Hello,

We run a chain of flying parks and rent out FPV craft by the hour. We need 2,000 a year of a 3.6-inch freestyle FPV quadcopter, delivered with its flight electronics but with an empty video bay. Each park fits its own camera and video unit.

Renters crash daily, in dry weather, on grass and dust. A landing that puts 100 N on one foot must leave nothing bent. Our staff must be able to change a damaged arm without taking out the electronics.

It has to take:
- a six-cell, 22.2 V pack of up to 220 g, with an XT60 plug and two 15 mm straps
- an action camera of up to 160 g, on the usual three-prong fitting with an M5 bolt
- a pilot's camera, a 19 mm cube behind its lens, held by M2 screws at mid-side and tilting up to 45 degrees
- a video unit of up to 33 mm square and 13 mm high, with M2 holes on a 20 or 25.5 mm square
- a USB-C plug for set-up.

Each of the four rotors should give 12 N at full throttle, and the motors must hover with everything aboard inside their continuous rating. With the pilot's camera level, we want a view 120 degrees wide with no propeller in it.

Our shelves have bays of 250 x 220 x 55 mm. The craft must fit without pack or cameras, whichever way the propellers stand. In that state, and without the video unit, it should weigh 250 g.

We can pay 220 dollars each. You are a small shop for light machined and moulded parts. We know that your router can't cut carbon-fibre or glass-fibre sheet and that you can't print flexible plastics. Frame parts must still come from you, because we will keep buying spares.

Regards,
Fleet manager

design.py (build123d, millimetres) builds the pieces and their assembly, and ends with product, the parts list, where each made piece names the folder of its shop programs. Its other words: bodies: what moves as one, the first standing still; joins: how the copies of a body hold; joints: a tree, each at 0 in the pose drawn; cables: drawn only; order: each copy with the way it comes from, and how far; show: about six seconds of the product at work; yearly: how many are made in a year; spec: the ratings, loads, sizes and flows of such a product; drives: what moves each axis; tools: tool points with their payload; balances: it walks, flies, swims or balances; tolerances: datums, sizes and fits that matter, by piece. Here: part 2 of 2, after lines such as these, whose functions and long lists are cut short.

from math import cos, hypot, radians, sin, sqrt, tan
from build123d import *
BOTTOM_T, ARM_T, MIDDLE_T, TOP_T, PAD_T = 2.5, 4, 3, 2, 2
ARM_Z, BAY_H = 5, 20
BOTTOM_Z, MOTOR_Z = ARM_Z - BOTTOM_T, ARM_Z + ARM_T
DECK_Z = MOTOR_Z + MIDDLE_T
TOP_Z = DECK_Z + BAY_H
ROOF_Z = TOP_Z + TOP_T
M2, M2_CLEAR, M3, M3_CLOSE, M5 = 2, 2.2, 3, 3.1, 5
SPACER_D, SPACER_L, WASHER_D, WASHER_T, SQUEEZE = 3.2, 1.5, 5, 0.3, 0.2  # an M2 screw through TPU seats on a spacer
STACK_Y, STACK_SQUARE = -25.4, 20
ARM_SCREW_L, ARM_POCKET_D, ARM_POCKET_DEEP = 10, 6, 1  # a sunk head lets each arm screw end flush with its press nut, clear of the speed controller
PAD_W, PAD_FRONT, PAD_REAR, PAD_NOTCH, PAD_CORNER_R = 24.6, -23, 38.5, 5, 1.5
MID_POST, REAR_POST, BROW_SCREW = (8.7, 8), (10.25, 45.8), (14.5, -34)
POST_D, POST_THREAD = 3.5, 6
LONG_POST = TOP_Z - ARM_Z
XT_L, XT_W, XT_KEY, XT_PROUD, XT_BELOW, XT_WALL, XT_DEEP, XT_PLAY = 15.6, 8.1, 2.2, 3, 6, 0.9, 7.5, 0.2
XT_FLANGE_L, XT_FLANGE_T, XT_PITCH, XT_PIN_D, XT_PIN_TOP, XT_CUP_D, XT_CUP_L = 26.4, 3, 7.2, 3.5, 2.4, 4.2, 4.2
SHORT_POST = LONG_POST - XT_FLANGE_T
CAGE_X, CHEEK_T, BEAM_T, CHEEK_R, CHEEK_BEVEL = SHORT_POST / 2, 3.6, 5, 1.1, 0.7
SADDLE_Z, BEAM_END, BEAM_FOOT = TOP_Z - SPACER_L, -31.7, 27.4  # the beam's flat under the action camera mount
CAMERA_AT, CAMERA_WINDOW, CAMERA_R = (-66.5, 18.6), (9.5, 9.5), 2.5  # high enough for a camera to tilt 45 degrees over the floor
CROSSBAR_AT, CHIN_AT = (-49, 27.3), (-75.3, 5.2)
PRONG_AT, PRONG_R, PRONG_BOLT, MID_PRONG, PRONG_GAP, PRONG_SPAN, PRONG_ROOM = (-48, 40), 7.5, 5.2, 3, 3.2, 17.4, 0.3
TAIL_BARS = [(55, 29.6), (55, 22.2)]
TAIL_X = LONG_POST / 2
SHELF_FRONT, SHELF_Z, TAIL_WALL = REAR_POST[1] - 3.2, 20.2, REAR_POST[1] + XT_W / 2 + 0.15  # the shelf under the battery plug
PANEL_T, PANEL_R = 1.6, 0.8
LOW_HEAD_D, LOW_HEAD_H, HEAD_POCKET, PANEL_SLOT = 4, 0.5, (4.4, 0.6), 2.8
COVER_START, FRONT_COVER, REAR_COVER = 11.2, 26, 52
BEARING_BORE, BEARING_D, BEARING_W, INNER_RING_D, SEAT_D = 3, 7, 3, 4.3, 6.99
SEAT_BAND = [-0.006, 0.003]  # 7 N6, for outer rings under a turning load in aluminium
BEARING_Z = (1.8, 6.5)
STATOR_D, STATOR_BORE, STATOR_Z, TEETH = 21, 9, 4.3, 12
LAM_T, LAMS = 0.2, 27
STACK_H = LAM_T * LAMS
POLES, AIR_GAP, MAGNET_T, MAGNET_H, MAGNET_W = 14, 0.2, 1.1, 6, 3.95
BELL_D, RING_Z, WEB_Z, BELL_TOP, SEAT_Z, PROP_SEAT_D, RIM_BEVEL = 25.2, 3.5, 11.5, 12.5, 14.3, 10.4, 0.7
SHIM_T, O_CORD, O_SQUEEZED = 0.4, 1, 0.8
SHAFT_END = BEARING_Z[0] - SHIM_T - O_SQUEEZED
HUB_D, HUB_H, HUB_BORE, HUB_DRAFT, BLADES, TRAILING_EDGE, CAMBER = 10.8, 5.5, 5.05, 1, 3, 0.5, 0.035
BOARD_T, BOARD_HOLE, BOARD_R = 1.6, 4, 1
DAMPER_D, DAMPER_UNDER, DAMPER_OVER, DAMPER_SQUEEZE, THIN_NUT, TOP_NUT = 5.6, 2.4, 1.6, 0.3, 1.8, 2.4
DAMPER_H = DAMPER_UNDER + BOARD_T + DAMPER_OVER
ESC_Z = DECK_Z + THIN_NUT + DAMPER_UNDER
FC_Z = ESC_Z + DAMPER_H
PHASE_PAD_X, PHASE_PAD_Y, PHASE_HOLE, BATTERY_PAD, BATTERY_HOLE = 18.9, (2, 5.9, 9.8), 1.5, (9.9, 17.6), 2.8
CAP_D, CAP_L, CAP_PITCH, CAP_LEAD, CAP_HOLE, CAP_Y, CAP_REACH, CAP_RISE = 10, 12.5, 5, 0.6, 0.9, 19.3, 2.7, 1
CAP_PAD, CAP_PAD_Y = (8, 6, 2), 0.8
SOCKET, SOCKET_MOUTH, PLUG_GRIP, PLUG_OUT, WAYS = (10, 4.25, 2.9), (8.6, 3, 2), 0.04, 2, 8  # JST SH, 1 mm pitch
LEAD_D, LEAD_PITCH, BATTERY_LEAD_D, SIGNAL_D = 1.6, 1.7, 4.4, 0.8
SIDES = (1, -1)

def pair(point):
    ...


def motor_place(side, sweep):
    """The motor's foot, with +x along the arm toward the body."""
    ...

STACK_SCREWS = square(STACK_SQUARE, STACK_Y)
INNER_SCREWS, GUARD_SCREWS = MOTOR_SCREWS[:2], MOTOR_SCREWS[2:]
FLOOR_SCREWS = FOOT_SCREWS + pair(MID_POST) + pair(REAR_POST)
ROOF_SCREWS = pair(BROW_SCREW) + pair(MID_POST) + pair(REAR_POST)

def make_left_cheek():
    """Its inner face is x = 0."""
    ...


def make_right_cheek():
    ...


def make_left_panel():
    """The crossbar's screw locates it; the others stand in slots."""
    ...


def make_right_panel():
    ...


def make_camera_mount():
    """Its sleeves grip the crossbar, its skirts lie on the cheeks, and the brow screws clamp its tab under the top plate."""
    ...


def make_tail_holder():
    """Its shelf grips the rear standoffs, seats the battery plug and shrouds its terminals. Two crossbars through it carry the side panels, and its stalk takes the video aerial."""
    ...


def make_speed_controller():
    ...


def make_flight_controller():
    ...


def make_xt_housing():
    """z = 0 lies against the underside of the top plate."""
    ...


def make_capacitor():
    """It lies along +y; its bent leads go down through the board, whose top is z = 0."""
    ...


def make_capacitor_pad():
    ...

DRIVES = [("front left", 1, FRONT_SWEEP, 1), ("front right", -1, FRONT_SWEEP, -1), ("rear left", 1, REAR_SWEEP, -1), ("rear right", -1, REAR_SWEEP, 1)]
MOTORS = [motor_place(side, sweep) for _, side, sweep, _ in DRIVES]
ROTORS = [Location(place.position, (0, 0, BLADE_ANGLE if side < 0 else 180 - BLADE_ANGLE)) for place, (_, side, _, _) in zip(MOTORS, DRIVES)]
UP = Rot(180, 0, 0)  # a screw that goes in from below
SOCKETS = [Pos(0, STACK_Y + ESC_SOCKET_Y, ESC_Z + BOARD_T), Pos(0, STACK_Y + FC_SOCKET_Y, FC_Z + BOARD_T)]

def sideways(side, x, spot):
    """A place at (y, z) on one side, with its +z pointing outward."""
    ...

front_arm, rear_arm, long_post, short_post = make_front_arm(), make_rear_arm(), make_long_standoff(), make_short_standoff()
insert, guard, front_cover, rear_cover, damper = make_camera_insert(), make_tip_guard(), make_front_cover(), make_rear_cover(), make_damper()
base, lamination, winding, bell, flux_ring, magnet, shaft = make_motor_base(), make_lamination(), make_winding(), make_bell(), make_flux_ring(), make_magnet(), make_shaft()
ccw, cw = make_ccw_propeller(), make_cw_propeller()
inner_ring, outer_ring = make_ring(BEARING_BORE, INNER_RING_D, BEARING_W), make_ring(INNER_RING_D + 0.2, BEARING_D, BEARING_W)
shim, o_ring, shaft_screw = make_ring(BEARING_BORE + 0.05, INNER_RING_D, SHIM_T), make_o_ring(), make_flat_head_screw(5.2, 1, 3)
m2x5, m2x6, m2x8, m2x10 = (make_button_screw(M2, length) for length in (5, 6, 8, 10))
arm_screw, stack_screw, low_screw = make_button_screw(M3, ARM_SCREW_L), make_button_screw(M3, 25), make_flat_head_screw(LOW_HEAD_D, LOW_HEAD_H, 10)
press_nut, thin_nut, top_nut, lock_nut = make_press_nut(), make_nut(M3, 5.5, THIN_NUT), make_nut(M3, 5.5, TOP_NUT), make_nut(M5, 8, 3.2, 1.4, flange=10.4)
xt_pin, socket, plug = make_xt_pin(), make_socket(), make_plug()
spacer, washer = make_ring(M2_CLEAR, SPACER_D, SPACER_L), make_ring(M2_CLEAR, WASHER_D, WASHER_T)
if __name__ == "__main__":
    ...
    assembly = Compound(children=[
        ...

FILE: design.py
        *[Pos(x, y, ARM_Z) * short_post for x, y in pair(REAR_POST)],  # Short standoff
        sideways(1, -CAGE_X, CROSSBAR_AT) * short_post,  # Short standoff-3
        Pos(CAGE_X, 0, 0) * make_left_cheek(),  # Left cheek-1
        Pos(-CAGE_X, 0, 0) * make_right_cheek(),  # Right cheek-1
        *[sideways(side, CAGE_X, CAMERA_AT) * insert for side in SIDES],  # Camera insert
        make_left_panel(),  # Left side panel-1
        make_right_panel(),  # Right side panel-1
        make_camera_mount(),  # Action camera mount-1
        *[Pos(x, y, SADDLE_Z) * spacer for x, y in pair(BROW_SCREW)],  # Brow spacer
        make_tail_holder(),  # Tail holder-1
        *[Pos(x, y, BOTTOM_Z) * UP * m2x6 for x, y in FLOOR_SCREWS],  # Floor screw
        *[Pos(x, y, ROOF_Z) * m2x6 for x, y in ROOF_SCREWS[:4]],  # Top screw
        *[Pos(x, y, ROOF_Z) * m2x10 for x, y in ROOF_SCREWS[4:]],  # Plug screw
        *[sideways(side, CAGE_X + CHEEK_T + PANEL_T, CHIN_AT) * m2x5 for side in SIDES],  # Chin screw
        *[sideways(side, CAGE_X + BEAM_T + PANEL_T - HEAD_POCKET[1], CROSSBAR_AT) * low_screw for side in SIDES],  # Crossbar screw
        *[sideways(side, TAIL_X + PANEL_T, spot) * m2x6 for spot in TAIL_BARS for side in SIDES],  # Tail screw
        *[place * Pos(0, 0, -ARM_T) * guard for place in MOTORS],  # Tip guard
        *[place * Pos(COVER_START, 0, 0) * front_cover for place in MOTORS[:2]],  # Front lead cover
        *[place * Pos(COVER_START, 0, 0) * rear_cover for place in MOTORS[2:]],  # Rear lead cover
        *[place * Pos(x, y, -ARM_T) * UP * m2x6 for place in MOTORS for x, y in INNER_SCREWS],  # Motor screw
        *[place * Pos(x, y, -ARM_T - SPACER_L) * spacer for place in MOTORS for x, y in GUARD_SCREWS],  # Guard spacer
        *[place * Pos(x, y, -ARM_T - SPACER_L - WASHER_T) * washer for place in MOTORS for x, y in GUARD_SCREWS],  # Guard washer
        *[place * Pos(x, y, -ARM_T - SPACER_L - WASHER_T) * UP * m2x8 for place in MOTORS for x, y in GUARD_SCREWS],  # Guard screw
        *[place * base for place in MOTORS],  # Motor base
        *[place * Pos(0, 0, STATOR_Z + k * LAM_T) * lamination for place in MOTORS for k in range(LAMS)],  # Stator lamination
        *[place * Pos(0, 0, STATOR_Z + STACK_H / 2) * winding for place in MOTORS],  # Stator winding
        *[place * Pos(0, 0, z) * outer_ring for place in MOTORS for z in BEARING_Z],  # Bearing outer ring
        *[place * Pos(0, 0, z) * inner_ring for place in ROTORS for z in BEARING_Z],  # Bearing inner ring
        *[place * bell for place in ROTORS],  # Motor bell
        *[place * flux_ring for place in ROTORS],  # Flux ring
        *[place * Rot(0, 0, k * 360 / POLES) * magnet for place in ROTORS for k in range(POLES)],  # Magnet
        *[place * shaft for place in ROTORS],  # Motor shaft
        *[place * Pos(0, 0, BEARING_Z[0] - SHIM_T) * shim for place in ROTORS],  # Shaft washer
        *[place * Pos(0, 0, SHAFT_END + O_SQUEEZED / 2) * o_ring for place in ROTORS],  # Preload ring
        *[place * Pos(0, 0, SHAFT_END) * UP * shaft_screw for place in ROTORS],  # Shaft screw
        *[place * Pos(0, 0, SEAT_Z) * ccw for place, drive in zip(ROTORS, DRIVES) if drive[3] > 0],  # Anticlockwise propeller
        *[place * Pos(0, 0, SEAT_Z) * cw for place, drive in zip(ROTORS, DRIVES) if drive[3] < 0],  # Clockwise propeller
        *[place * Pos(0, 0, SEAT_Z + HUB_H) * lock_nut for place in ROTORS],  # Propeller nut
        *[Pos(x, y, BOTTOM_Z) * UP * stack_screw for x, y in STACK_SCREWS],  # Stack screw
        *[Pos(x, y, DECK_Z) * thin_nut for x, y in STACK_SCREWS],  # Stack nut
        *[Pos(x, y, DECK_Z + THIN_NUT + 2 * DAMPER_H - DAMPER_SQUEEZE) * top_nut for x, y in STACK_SCREWS],  # Top nut
        *[Pos(x, y, z) * damper for z in (ESC_Z, FC_Z) for x, y in STACK_SCREWS],  # Board damper
        Pos(0, STACK_Y, ESC_Z) * make_speed_controller(),  # Speed controller-1
        Pos(0, STACK_Y, FC_Z) * make_flight_controller(),  # Flight controller-1
        Pos(0, STACK_Y + CAP_Y, ESC_Z + BOARD_T) * make_capacitor(),  # Capacitor-1
        Pos(0, CAP_PAD_Y, DECK_Z) * make_capacitor_pad(),  # Capacitor pad-1
        *[place * socket for place in SOCKETS],  # Stack socket
        *[place * plug for place in SOCKETS],  # Stack plug
        Pos(0, REAR_POST[1], TOP_Z) * make_xt_housing(),  # Battery plug housing-1
        *[Pos(x, y, TOP_Z) * xt_pin for x, y in pair((XT_PITCH / 2, REAR_POST[1]))],  # Battery plug pin
    ])


def copies(piece, count, first=1):
    return [f"{piece}-{k}" for k in range(first, first + count)]


def of_motor(piece, k, each=1):
    """The copies of a piece that belong to drive k."""
    return copies(piece, each, k * each + 1)


def made(folder, material, finish, **more):
    return {"folder": folder, "material": material, "finish": finish, **more}


def thread(male, d, start, end):
    return {"male": male, "d": d, "pitch": {M2: 0.4, M3: 0.5, M5: 0.8}[d], "from": start, "to": end}


def small_screw(name, length):
    return {"bought": f"{name} M2x{length} with nylon locking patch", "material": "steel", "finish": "nickel", "threads": [thread(True, M2, [0, 0, 0], [0, 0, -length])]}


def put(what, way=None, travel=30, **more):
    return {"put": [what] if isinstance(what, str) else what, **({"from": way, "travel": travel} if way else {}), **more}


def one_by_one(names, way, travel):
    return [put(name, way, travel) for name in names]


ABOVE, BELOW, AHEAD = [0, 0, 1], [0, 0, -1], [0, -1, 0]
PROPELLERS = ["Anticlockwise propeller-1", "Clockwise propeller-1", "Clockwise propeller-2", "Anticlockwise propeller-2"]
ARM_COPIES = copies("Front arm", 2) + copies("Rear arm", 2)
COVERS = copies("Front lead cover", 2) + copies("Rear lead cover", 2)
CHEEKS, PANELS = ["Left cheek-1", "Right cheek-1"], ["Left side panel-1", "Right side panel-1"]
BOARDS = ["Speed controller-1", "Flight controller-1"]


def rotor_body(k):
    single = ("Motor bell", "Flux ring", "Motor shaft", "Shaft washer", "Preload ring", "Shaft screw", "Propeller nut")
    return [*[f"{piece}-{k + 1}" for piece in single], *of_motor("Magnet", k, POLES), *of_motor("Bearing inner ring", k, 2), PROPELLERS[k]]


def motor_joins(k):
    base, bell, ring = (f"{piece}-{k + 1}" for piece in ("Motor base", "Motor bell", "Flux ring"))
    sheets = of_motor("Stator lamination", k, LAMS)
    return [*[[sheet, base, "glue"] for sheet in sheets[:-1]], *[[a, b, "glue"] for a, b in zip(sheets[1:], sheets)], [f"Stator winding-{k + 1}", sheets[-1], "tie"],
            *[[race, base, "press"] for race in of_motor("Bearing outer ring", k, 2)], [f"Motor shaft-{k + 1}", bell, "press"], [bell, ring, "press"], [bell, ring, "glue"],
            *[[magnet, ring, "glue"] for magnet in of_motor("Magnet", k, POLES)], [COVERS[k], ARM_COPIES[k], "glue"],
            *[[spacer, f"Tip guard-{k + 1}", "press"] for spacer in of_motor("Guard spacer", k, 2)]]


def arm_steps(k):
    """The stack screw pilots the arm, and the clamp plates hold it level, while its two screws go in."""
    return [put(ARM_COPIES[k], list(-MOTORS[k].x_axis.direction), 35), put([f"Arm screw-{n + k + 2 * (k > 1)}" for n in (1, 3)], BELOW, 15)]


def motor_steps(k):
    """The finished rotor is balanced to grade G6.3 with a dab of epoxy putty inside its rim; the putty is left out"""
    n, sheets = k + 1, of_motor("Stator lamination", k, LAMS)
    lower, upper = zip(of_motor("Bearing outer ring", k, 2), of_motor("Bearing inner ring", k, 2))
    return [{"group": f"stator {n}", "steps": [put(sheets[0]), *one_by_one(sheets[1:], ABOVE, 5), put(f"Stator winding-{n}", in_place="wound")]},
            {"group": f"rotor {n}", "steps": [put(f"Motor bell-{n}"), put(f"Motor shaft-{n}", BELOW, 10), put(f"Flux ring-{n}", BELOW, 15), put(of_motor("Magnet", k, POLES), BELOW, 15)]},
            {"group": f"motor {n}", "steps": [put(f"Motor base-{n}"), put(list(lower), BELOW, 8), put(list(upper), ABOVE, 8), put(f"@stator {n}", ABOVE, 12), put(f"@rotor {n}", ABOVE, 15),
                                              *one_by_one([f"Shaft washer-{n}", f"Preload ring-{n}", f"Shaft screw-{n}"], BELOW, 8)]},
            put(f"@motor {n}", ABOVE, 15), put(of_motor("Motor screw", k, 2), BELOW, 12),
            {"group": f"guard {n}", "steps": [put(f"Tip guard-{n}"), put(of_motor("Guard spacer", k, 2), ABOVE, 8)]},
            put(f"@guard {n}", BELOW, 12), put(of_motor("Guard washer", k, 2), BELOW, 8), put(of_motor("Guard screw", k, 2), BELOW, 14),
            put(COVERS[k], list(MOTORS[k].x_axis.direction + Vector(0, 0, 0.4)), 4)]


def board_steps(k, more):
    return [{"group": f"board {k + 1}", "steps": [put(BOARDS[k]), put(f"Stack socket-{k + 1}", ABOVE, 8), *more, put(copies("Board damper", 4, 4 * k + 1), ABOVE, 10)]}, put(f"@board {k + 1}", ABOVE, 20)]


def side_steps(k):
    way = [SIDES[k], 0, 0]
    return [put(PANELS[k], way, 20), put([f"Chin screw-{k + 1}", f"Crossbar screw-{k + 1}", f"Tail screw-{k + 1}", f"Tail screw-{k + 3}"], way, 12)]


def lead(d, finish, stops):
    return {"d": d, "finish": finish, "through": [["frame", list(at), list(Vector(way).normalized())] for at, way in stops]}


# From the end of each cover to its pad: the places that a motor lead passes, and its heading there
FRONT_RISE = [[((23.6, -43.2, 15.2), (-1, 0.3, 0.9)), ((17.3, -39.4, 19.7), (-0.7, 1, 0.1)), ((15.8, -32.6, 19.8), (0.1, 1, 0))], [((24, -41.6, 15.2), (-1, 0.4, 0.9))],
              [((24.5, -39.8, 15.2), (-1, 0.5, 0.9)), ((21.5, -35.4, 18.3), (-0.3, 1, 0.25))]]
REAR_RISE = [[((20.2, -1, 13.1), (-0.5, -1, 0.3)), ((17.9, -8, 17.6), (-0.2, -1, 0.9)), ((16.4, -16, 19.8), (0, -1, 0))], [((21.3, -2.6, 13), (-0.5, -1, 0.35)), ((19.6, -8.4, 16.9), (-0.1, -1, 0.9))],
             [((22.6, -3.8, 12.9), (-0.5, -1, 0.35)), ((21.4, -9.4, 16.6), (0, -1, 0.9)), ((21, -15.2, 18.8), (-0.15, -1, 0))]]
LANDINGS = [(0, (0.7, 1, -0.25)), (2, (-0.3, 1, 0)), (1, (-0.7, 1, 0))]  # pad, and the heading of a front lead onto it


def motor_lead(side, sweep, k):
    """Lead k of one motor: from its coil, under the bell and the cover, up to its pad."""
    front, place, flat = sweep < 0, motor_place(1, sweep), LEAD_D / 2 + 0.1
    ahead, along = (1 if front else -1), Vector(-cos(radians(sweep)), -sin(radians(sweep)), 0)
    on_arm = [((place * Pos(x, ahead * (1 - k) * LEAD_PITCH, z)).position, along + Vector(0, 0, rise)) for x, z, rise in
              ((7.9, STATOR_Z - 1.4, -1.3), (COVER_START + 0.8, flat, 0), (COVER_START + (FRONT_COVER if front else REAR_COVER), flat, 0))]
    pad, (a, b, c) = LANDINGS[k]
    landing = ((PHASE_PAD_X, STACK_Y - ahead * PHASE_PAD_Y[pad], ESC_Z + BOARD_T + LEAD_D / 2), (a, ahead * b, c))
    stops = [*on_arm, *(FRONT_RISE if front else REAR_RISE)[k], landing]
    return lead(LEAD_D, "black silicone", [[(side * x, y, z) for x, y, z in stop] for stop in stops])


def battery_lead(side):
    """The two leads run side by side under the top plate, and part round the capacitor."""
    cup_z, beside = TOP_Z - XT_BELOW - XT_CUP_L / 2 - 0.3, side * BATTERY_LEAD_D / 2
    return lead(BATTERY_LEAD_D, "red silicone" if side < 0 else "black silicone", [
        *[((side * XT_PITCH / 2, y, cup_z), AHEAD) for y in (REAR_POST[1], SHELF_FRONT - 2)], ((beside, 24, 26.6), AHEAD), ((beside, 11, 26.6), AHEAD),
        ((side * 6.4, 1, 24), (side * 0.6, -1, -0.5)), ((side * BATTERY_PAD[0], STACK_Y + BATTERY_PAD[1] + 2, ESC_Z + BOARD_T + BATTERY_LEAD_D / 2), (side * 0.2, -1, -0.4))])


def stack_lead(k):
    low, high = (place.position + Vector(k - (WAYS - 1) / 2, -PLUG_OUT, SOCKET[2] / 2) for place in SOCKETS)
    bend = (high.Z - low.Z) / 2
    return lead(SIGNAL_D, "black silicone", [(low, AHEAD), (low + Vector(0, -bend, bend), ABOVE), (low + Vector(0, 0, 2 * bend), (0, 1, 0)), (high, (0, 1, 0))])


BLACK = "#222224 plastic"
SPACER = {"bought": "brass spacer M2 x 1.5, plain, outside 3.2", "material": "brass", "finish": "nickel"}
BEARING = {"bought": "BEARING 683"}  # shielded; balls and shields are left out
XT60 = "XT60E-M panel plug, 60 A"
NO_LOAD_SPEED = 2650 * 22.2 * 6  # degrees a second

product = {
    "name": "3.6-inch freestyle FPV quadcopter",
    "yearly": 2000,
    "pieces": {
        "Bottom plate": made("bottom_plate", "aluminium 7075-T6", "black anodised"),
        "Middle plate": made("middle_plate", "aluminium 6061-T6", "black anodised"),  # soft enough for the clinch nuts
        "Top plate": made("top_plate", "aluminium 7075-T6", "black anodised"),
        "Front arm": made("front_arm", "aluminium 7075-T6", "black anodised"),
        "Rear arm": made("rear_arm", "aluminium 7075-T6", "black anodised"),
        "Battery pad": made("battery_pad", "silicone", "#303032 rubber"),
        "Long standoff": made("long_standoff", "aluminium 6061-T6", "black anodised", threads=[thread(False, M2, [0, 0, z], [0, 0, z + POST_THREAD]) for z in (0, LONG_POST - POST_THREAD)]),
        "Short standoff": made("short_standoff", "aluminium 6061-T6", "black anodised", threads=[thread(False, M2, [0, 0, z], [0, 0, z + POST_THREAD]) for z in (0, SHORT_POST - POST_THREAD)]),
        "Left cheek": made("left_cheek", "aluminium 7075-T6", "dark grey anodised"),
        "Right cheek": made("right_cheek", "aluminium 7075-T6", "dark grey anodised"),
        "Camera insert": made("camera_insert", "silicone", "black rubber"),
        "Left side panel": made("left_panel", "PC", "#34323e plastic"),
        "Right side panel": made("right_panel", "PC", "#34323e plastic"),
        "Action camera mount": made("camera_mount", "TPU", BLACK),
        "Tail holder": made("tail_holder", "TPU", BLACK),
        "Tip guard": made("tip_guard", "TPU", BLACK),
        "Front lead cover": made("front_cover", "ABS", BLACK),
        "Rear lead cover": made("rear_cover", "ABS", BLACK),
        "Motor base": made("motor_base", "aluminium 7075-T6", "black anodised"),
        "Stator lamination": made("lamination", "electrical steel M270-35A", "steel"),
        "Motor bell": made("bell", "aluminium 7075-T6", "black anodised"),
        "Flux ring": made("flux_ring", "mild steel S235", "blackened steel"),
        "Motor shaft": made("shaft", "stainless steel 420", "stainless steel"),
        "Anticlockwise propeller": made("ccw_propeller", "PA6", "#38383a plastic"),
        "Clockwise propeller": made("cw_propeller", "PA6", "#38383a plastic"),
        "Board damper": made("damper", "silicone", "black rubber"),
        "Speed controller": made("speed_controller", "FR4", "black plastic"),
        "Flight controller": made("flight_controller", "FR4", "black plastic"),
        # The bonded stack is coated with 0.15 mm of epoxy before it is wound; that coat is counted with the winding
        "Stator winding": {"bought": "enamelled copper wire 0.45 mm, class H, on epoxy slot insulation; 9 turns a tooth, three phases in delta, 2650 KV, 25.2 V 30 A", "material": "copper", "finish": "copper", "grams": 3.6},
        "Magnet": {"bought": "neodymium arc magnet N52H, 3.95 x 6 x 1.1", "material": "neodymium", "finish": "nickel", "grams": 0.19},
        "Bearing outer ring": BEARING,
        "Bearing inner ring": BEARING,
        "Shaft washer": {"bought": "brass shim washer 3 x 4.3 x 0.4", "material": "brass", "finish": "brass"},
        "Preload ring": {"bought": "ORING 3x1"},
        "Shaft screw": small_screw("wafer head socket screw", 3),
        "Propeller nut": {"bought": "low flanged nylon-insert lock nut M5, aluminium", "material": "aluminium", "finish": "black anodised", "threads": [thread(False, M5, [0, 0, 0], [0, 0, 4.6])]},
        "Press nut": {"bought": "CLINCH M3", "finish": "blackened steel"},
        # The M3 screws and nuts go on with medium threadlocker
        "Arm screw": {"bought": f"ISO7380 M3x{ARM_SCREW_L}"},
        "Stack screw": {"bought": "ISO7380 M3x25"},
        "Stack nut": {"bought": "DIN 439 thin nut M3", "material": "steel", "finish": "blackened steel", "threads": [thread(False, M3, [0, 0, 0], [0, 0, THIN_NUT])]},
        "Top nut": {"bought": "ISO4032 M3", "finish": "blackened steel"},
        "Floor screw": small_screw("button head socket screw", 6),
        "Top screw": small_screw("button head socket screw", 6),
        "Tail screw": small_screw("button head socket screw", 6),
        "Motor screw": small_screw("button head socket screw", 6),
        "Guard screw": small_screw("button head socket screw", 8),
        "Guard washer": {"bought": "ISO7089 M2"},
        "Guard spacer": SPACER,
        "Brow spacer": SPACER,
        "Plug screw": small_screw("button head socket screw", 10),
        "Chin screw": small_screw("button head socket screw", 5),
        "Crossbar screw": small_screw("ultra-low head socket screw", 10),
        "Capacitor": {"bought": "polymer hybrid capacitor 330 uF 35 V, 10 x 12.5, 10 milliohm, 4.8 A ripple", "material": "aluminium", "finish": "black plastic", "grams": 2},
        "Capacitor pad": {"bought": "double-sided acrylic foam tape, 8 x 6 x 2", "material": "foam", "finish": "black rubber"},
        "Stack socket": {"bought": "8-way side-entry socket, JST SH pattern", "material": "PA6", "finish": "black plastic", "grams": 0.2},
        "Stack plug": {"bought": "8-way crimp plug, JST SH pattern", "material": "PA6", "finish": "black plastic", "grams": 0.1},
        "Battery plug housing": {"bought": XT60, "material": "PA6", "finish": "black plastic", "grams": 1.4},
        "Battery plug pin": {"bought": XT60, "material": "brass", "finish": "gold", "grams": 0.8},
    },
    "bodies": {"frame": ["Bottom plate-1"], **{f"{name} rotor": rotor_body(k) for k, (name, *_) in enumerate(DRIVES)}},
    "joins": [
        *[join for k in range(4) for join in motor_joins(k)],
        *[[nut, "Middle plate-1", "press"] for nut in copies("Press nut", 8)],
        *[[insert, cheek, "press"] for insert, cheek in zip(copies("Camera insert", 2), CHEEKS)],
        *[[socket, board, "solder"] for socket, board in zip(copies("Stack socket", 2), BOARDS)],
        *[[plug, socket, "press"] for plug, socket in zip(copies("Stack plug", 2), copies("Stack socket", 2))],
        *[[held, "Action camera mount-1", "press"] for held in ("Short standoff-3", *copies("Brow spacer", 2))],
        *[[post, "Tail holder-1", "press"] for post in copies("Short standoff", 2) + copies("Long standoff", 2, 3)],
        ["Battery pad-1", "Top plate-1", "glue"],
        ["Capacitor-1", "Speed controller-1", "solder"],
        *[["Capacitor pad-1", other, "glue"] for other in ("Middle plate-1", "Capacitor-1")],
    ],
    "tolerances": {"Motor base": {"features": [{"at": [0, 0, z + BEARING_W / 2], "d": SEAT_D, "size": SEAT_BAND} for z in BEARING_Z]}},
    "joints": [{"name": f"{name} propeller", "type": "hinge", "on": "frame", "moves": f"{name} rotor", "at": list(place.position), "axis": ABOVE} for (name, *_), place in zip(DRIVES, MOTORS)],
    # 3.6 mN m per ampere: 14 A continuous, 30 A peak. A hover with both payloads asks 0.015 N m; full throttle gives about 12 N a rotor at 45,000 rpm
    "drives": [{"joint": f"{name} propeller", "by": [f"Stator winding-{k + 1}", f"Flux ring-{k + 1}"], "rated": 0.05, "peak": 0.108, "speed": NO_LOAD_SPEED, "brake": False} for k, (name, *_) in enumerate(DRIVES)],
    "tools": [{"on": "Action camera mount-1", "at": [0, *PRONG_AT], "payload_kg": 0.16}, {"on": "Battery pad-1", "at": [0, (PAD_FRONT + PAD_REAR) / 2, ROOF_Z + PAD_T], "payload_kg": 0.22}],
    "balances": True,  # it flies
    # Battery rail: six lithium polymer cells, 22.2 V (25.2 V full), from the XT60 through two 12 AWG leads to the speed controller.
    # It gives 4 to 7 A in a hover and 56 A with all motors at their rating. Full throttle takes up to 120 A for two seconds; then the firmware, which reads the shunts, holds it to the plug's 60 A.
    # The capacitor, sixteen ceramics and two clamp diodes keep the rail under the switches' 40 V. Pack, straps, receiver and cameras are the buyer's.
    # Each motor: one channel of the speed controller (six MOSFETs, gate driver, processor), three 20 AWG leads. Rotor position is read from the idle phase; there is no brake or encoder.
    # Speed controller rails: 10 V 0.1 A for the gates and 3.3 V 0.05 A for the processors, from its own regulators.
    # Stack lead, eight wires: battery, ground, four throttle signals, current, telemetry.
    # Flight controller rails: 10 V for the video socket and 5 V for the receiver socket, 2 A each, of which a socket passes 1 A; 3.3 V 0.2 A for processor, inertial sensor and display chip.
    # There is no fuse or stop button: the shunts and a divider report current and voltage, the radio link disarms the motors, the firmware locks them while the USB port is live, and pulling the pack isolates them.
    "cables": [*[motor_lead(side, sweep, k) for _, side, sweep, _ in DRIVES for k in range(3)], *[battery_lead(side) for side in SIDES], *[stack_lead(k) for k in range(WAYS)]],
    "order": [
        put("Bottom plate-1"),
        put(copies("Stack screw", 4), BELOW, 28),
        arm_steps(0)[0],
        {"group": "clamp plate", "steps": [put("Middle plate-1"), put(copies("Press nut", 8), ABOVE, 5)]},
        put("@clamp plate", ABOVE, 22),
        *[step for k in range(4) for step in arm_steps(k)][1:],
        put(copies("Stack nut", 4), ABOVE, 20),
        *[step for k in range(4) for step in motor_steps(k)],
        put("Capacitor pad-1", ABOVE, 8),
        *board_steps(0, [put("Capacitor-1", ABOVE, 12)]),
        *board_steps(1, []),
        put(copies("Top nut", 4), ABOVE, 8),
        put(copies("Stack plug", 2), AHEAD, 8),
        *[step for k, side in enumerate(SIDES) for step in (
            {"group": f"cheek {k + 1}", "steps": [put(CHEEKS[k]), put(f"Camera insert-{k + 1}", [-side, 0, 0], 8)]}, put(f"@cheek {k + 1}", ABOVE, 35),
            put([f"Floor screw-{k + 1}", f"Floor screw-{k + 3}"], BELOW, 10))],
        *[step for post, screw in zip(copies("Long standoff", 2) + copies("Short standoff", 2), copies("Floor screw", 4, 5)) for step in (put(post, ABOVE, 30), put(screw, BELOW, 10))],
        {"group": "mount", "steps": [put("Action camera mount-1"), put("Short standoff-3", [1, 0, 0], 30), put(copies("Brow spacer", 2), ABOVE, 6)]},
        put("@mount", ABOVE, 15),
        {"group": "tail", "steps": [put("Tail holder-1"), put(copies("Long standoff", 2, 3), [1, 0, 0], 30)]},
        put("@tail", ABOVE, 20),
        put(["Battery plug housing-1", *copies("Battery plug pin", 2)], ABOVE, 15),
        put("Top plate-1", ABOVE, 20),
        put(copies("Top screw", 4) + copies("Plug screw", 2), ABOVE, 14),
        *side_steps(0),
        *side_steps(1),
        put("Battery pad-1", ABOVE, 8),
        put(PROPELLERS, ABOVE, 15),
        put(copies("Propeller nut", 4), ABOVE, 10),
    ],
    "show": [{"move": {f"{name} propeller": 360 * sense * n for (name, _, _, sense), n in zip(DRIVES, turns)}, "seconds": 1.2, "steady": True}
             for turns in ((1, 1, 1, 1), (4, 4, 4, 4), (8, 6, 8, 6), (10, 8, 12, 10), (14, 10, 14, 14))],
    "spec": {
        "grams": 250,
        "volts": 22.2,
        "loads": [{"on": f"Motor base-{k + 1}", "newtons": 12, "way": ABOVE, "at": list(MOTORS[k].position)} for k in (0, 2)],  # full thrust on a front and a rear arm
    },
}
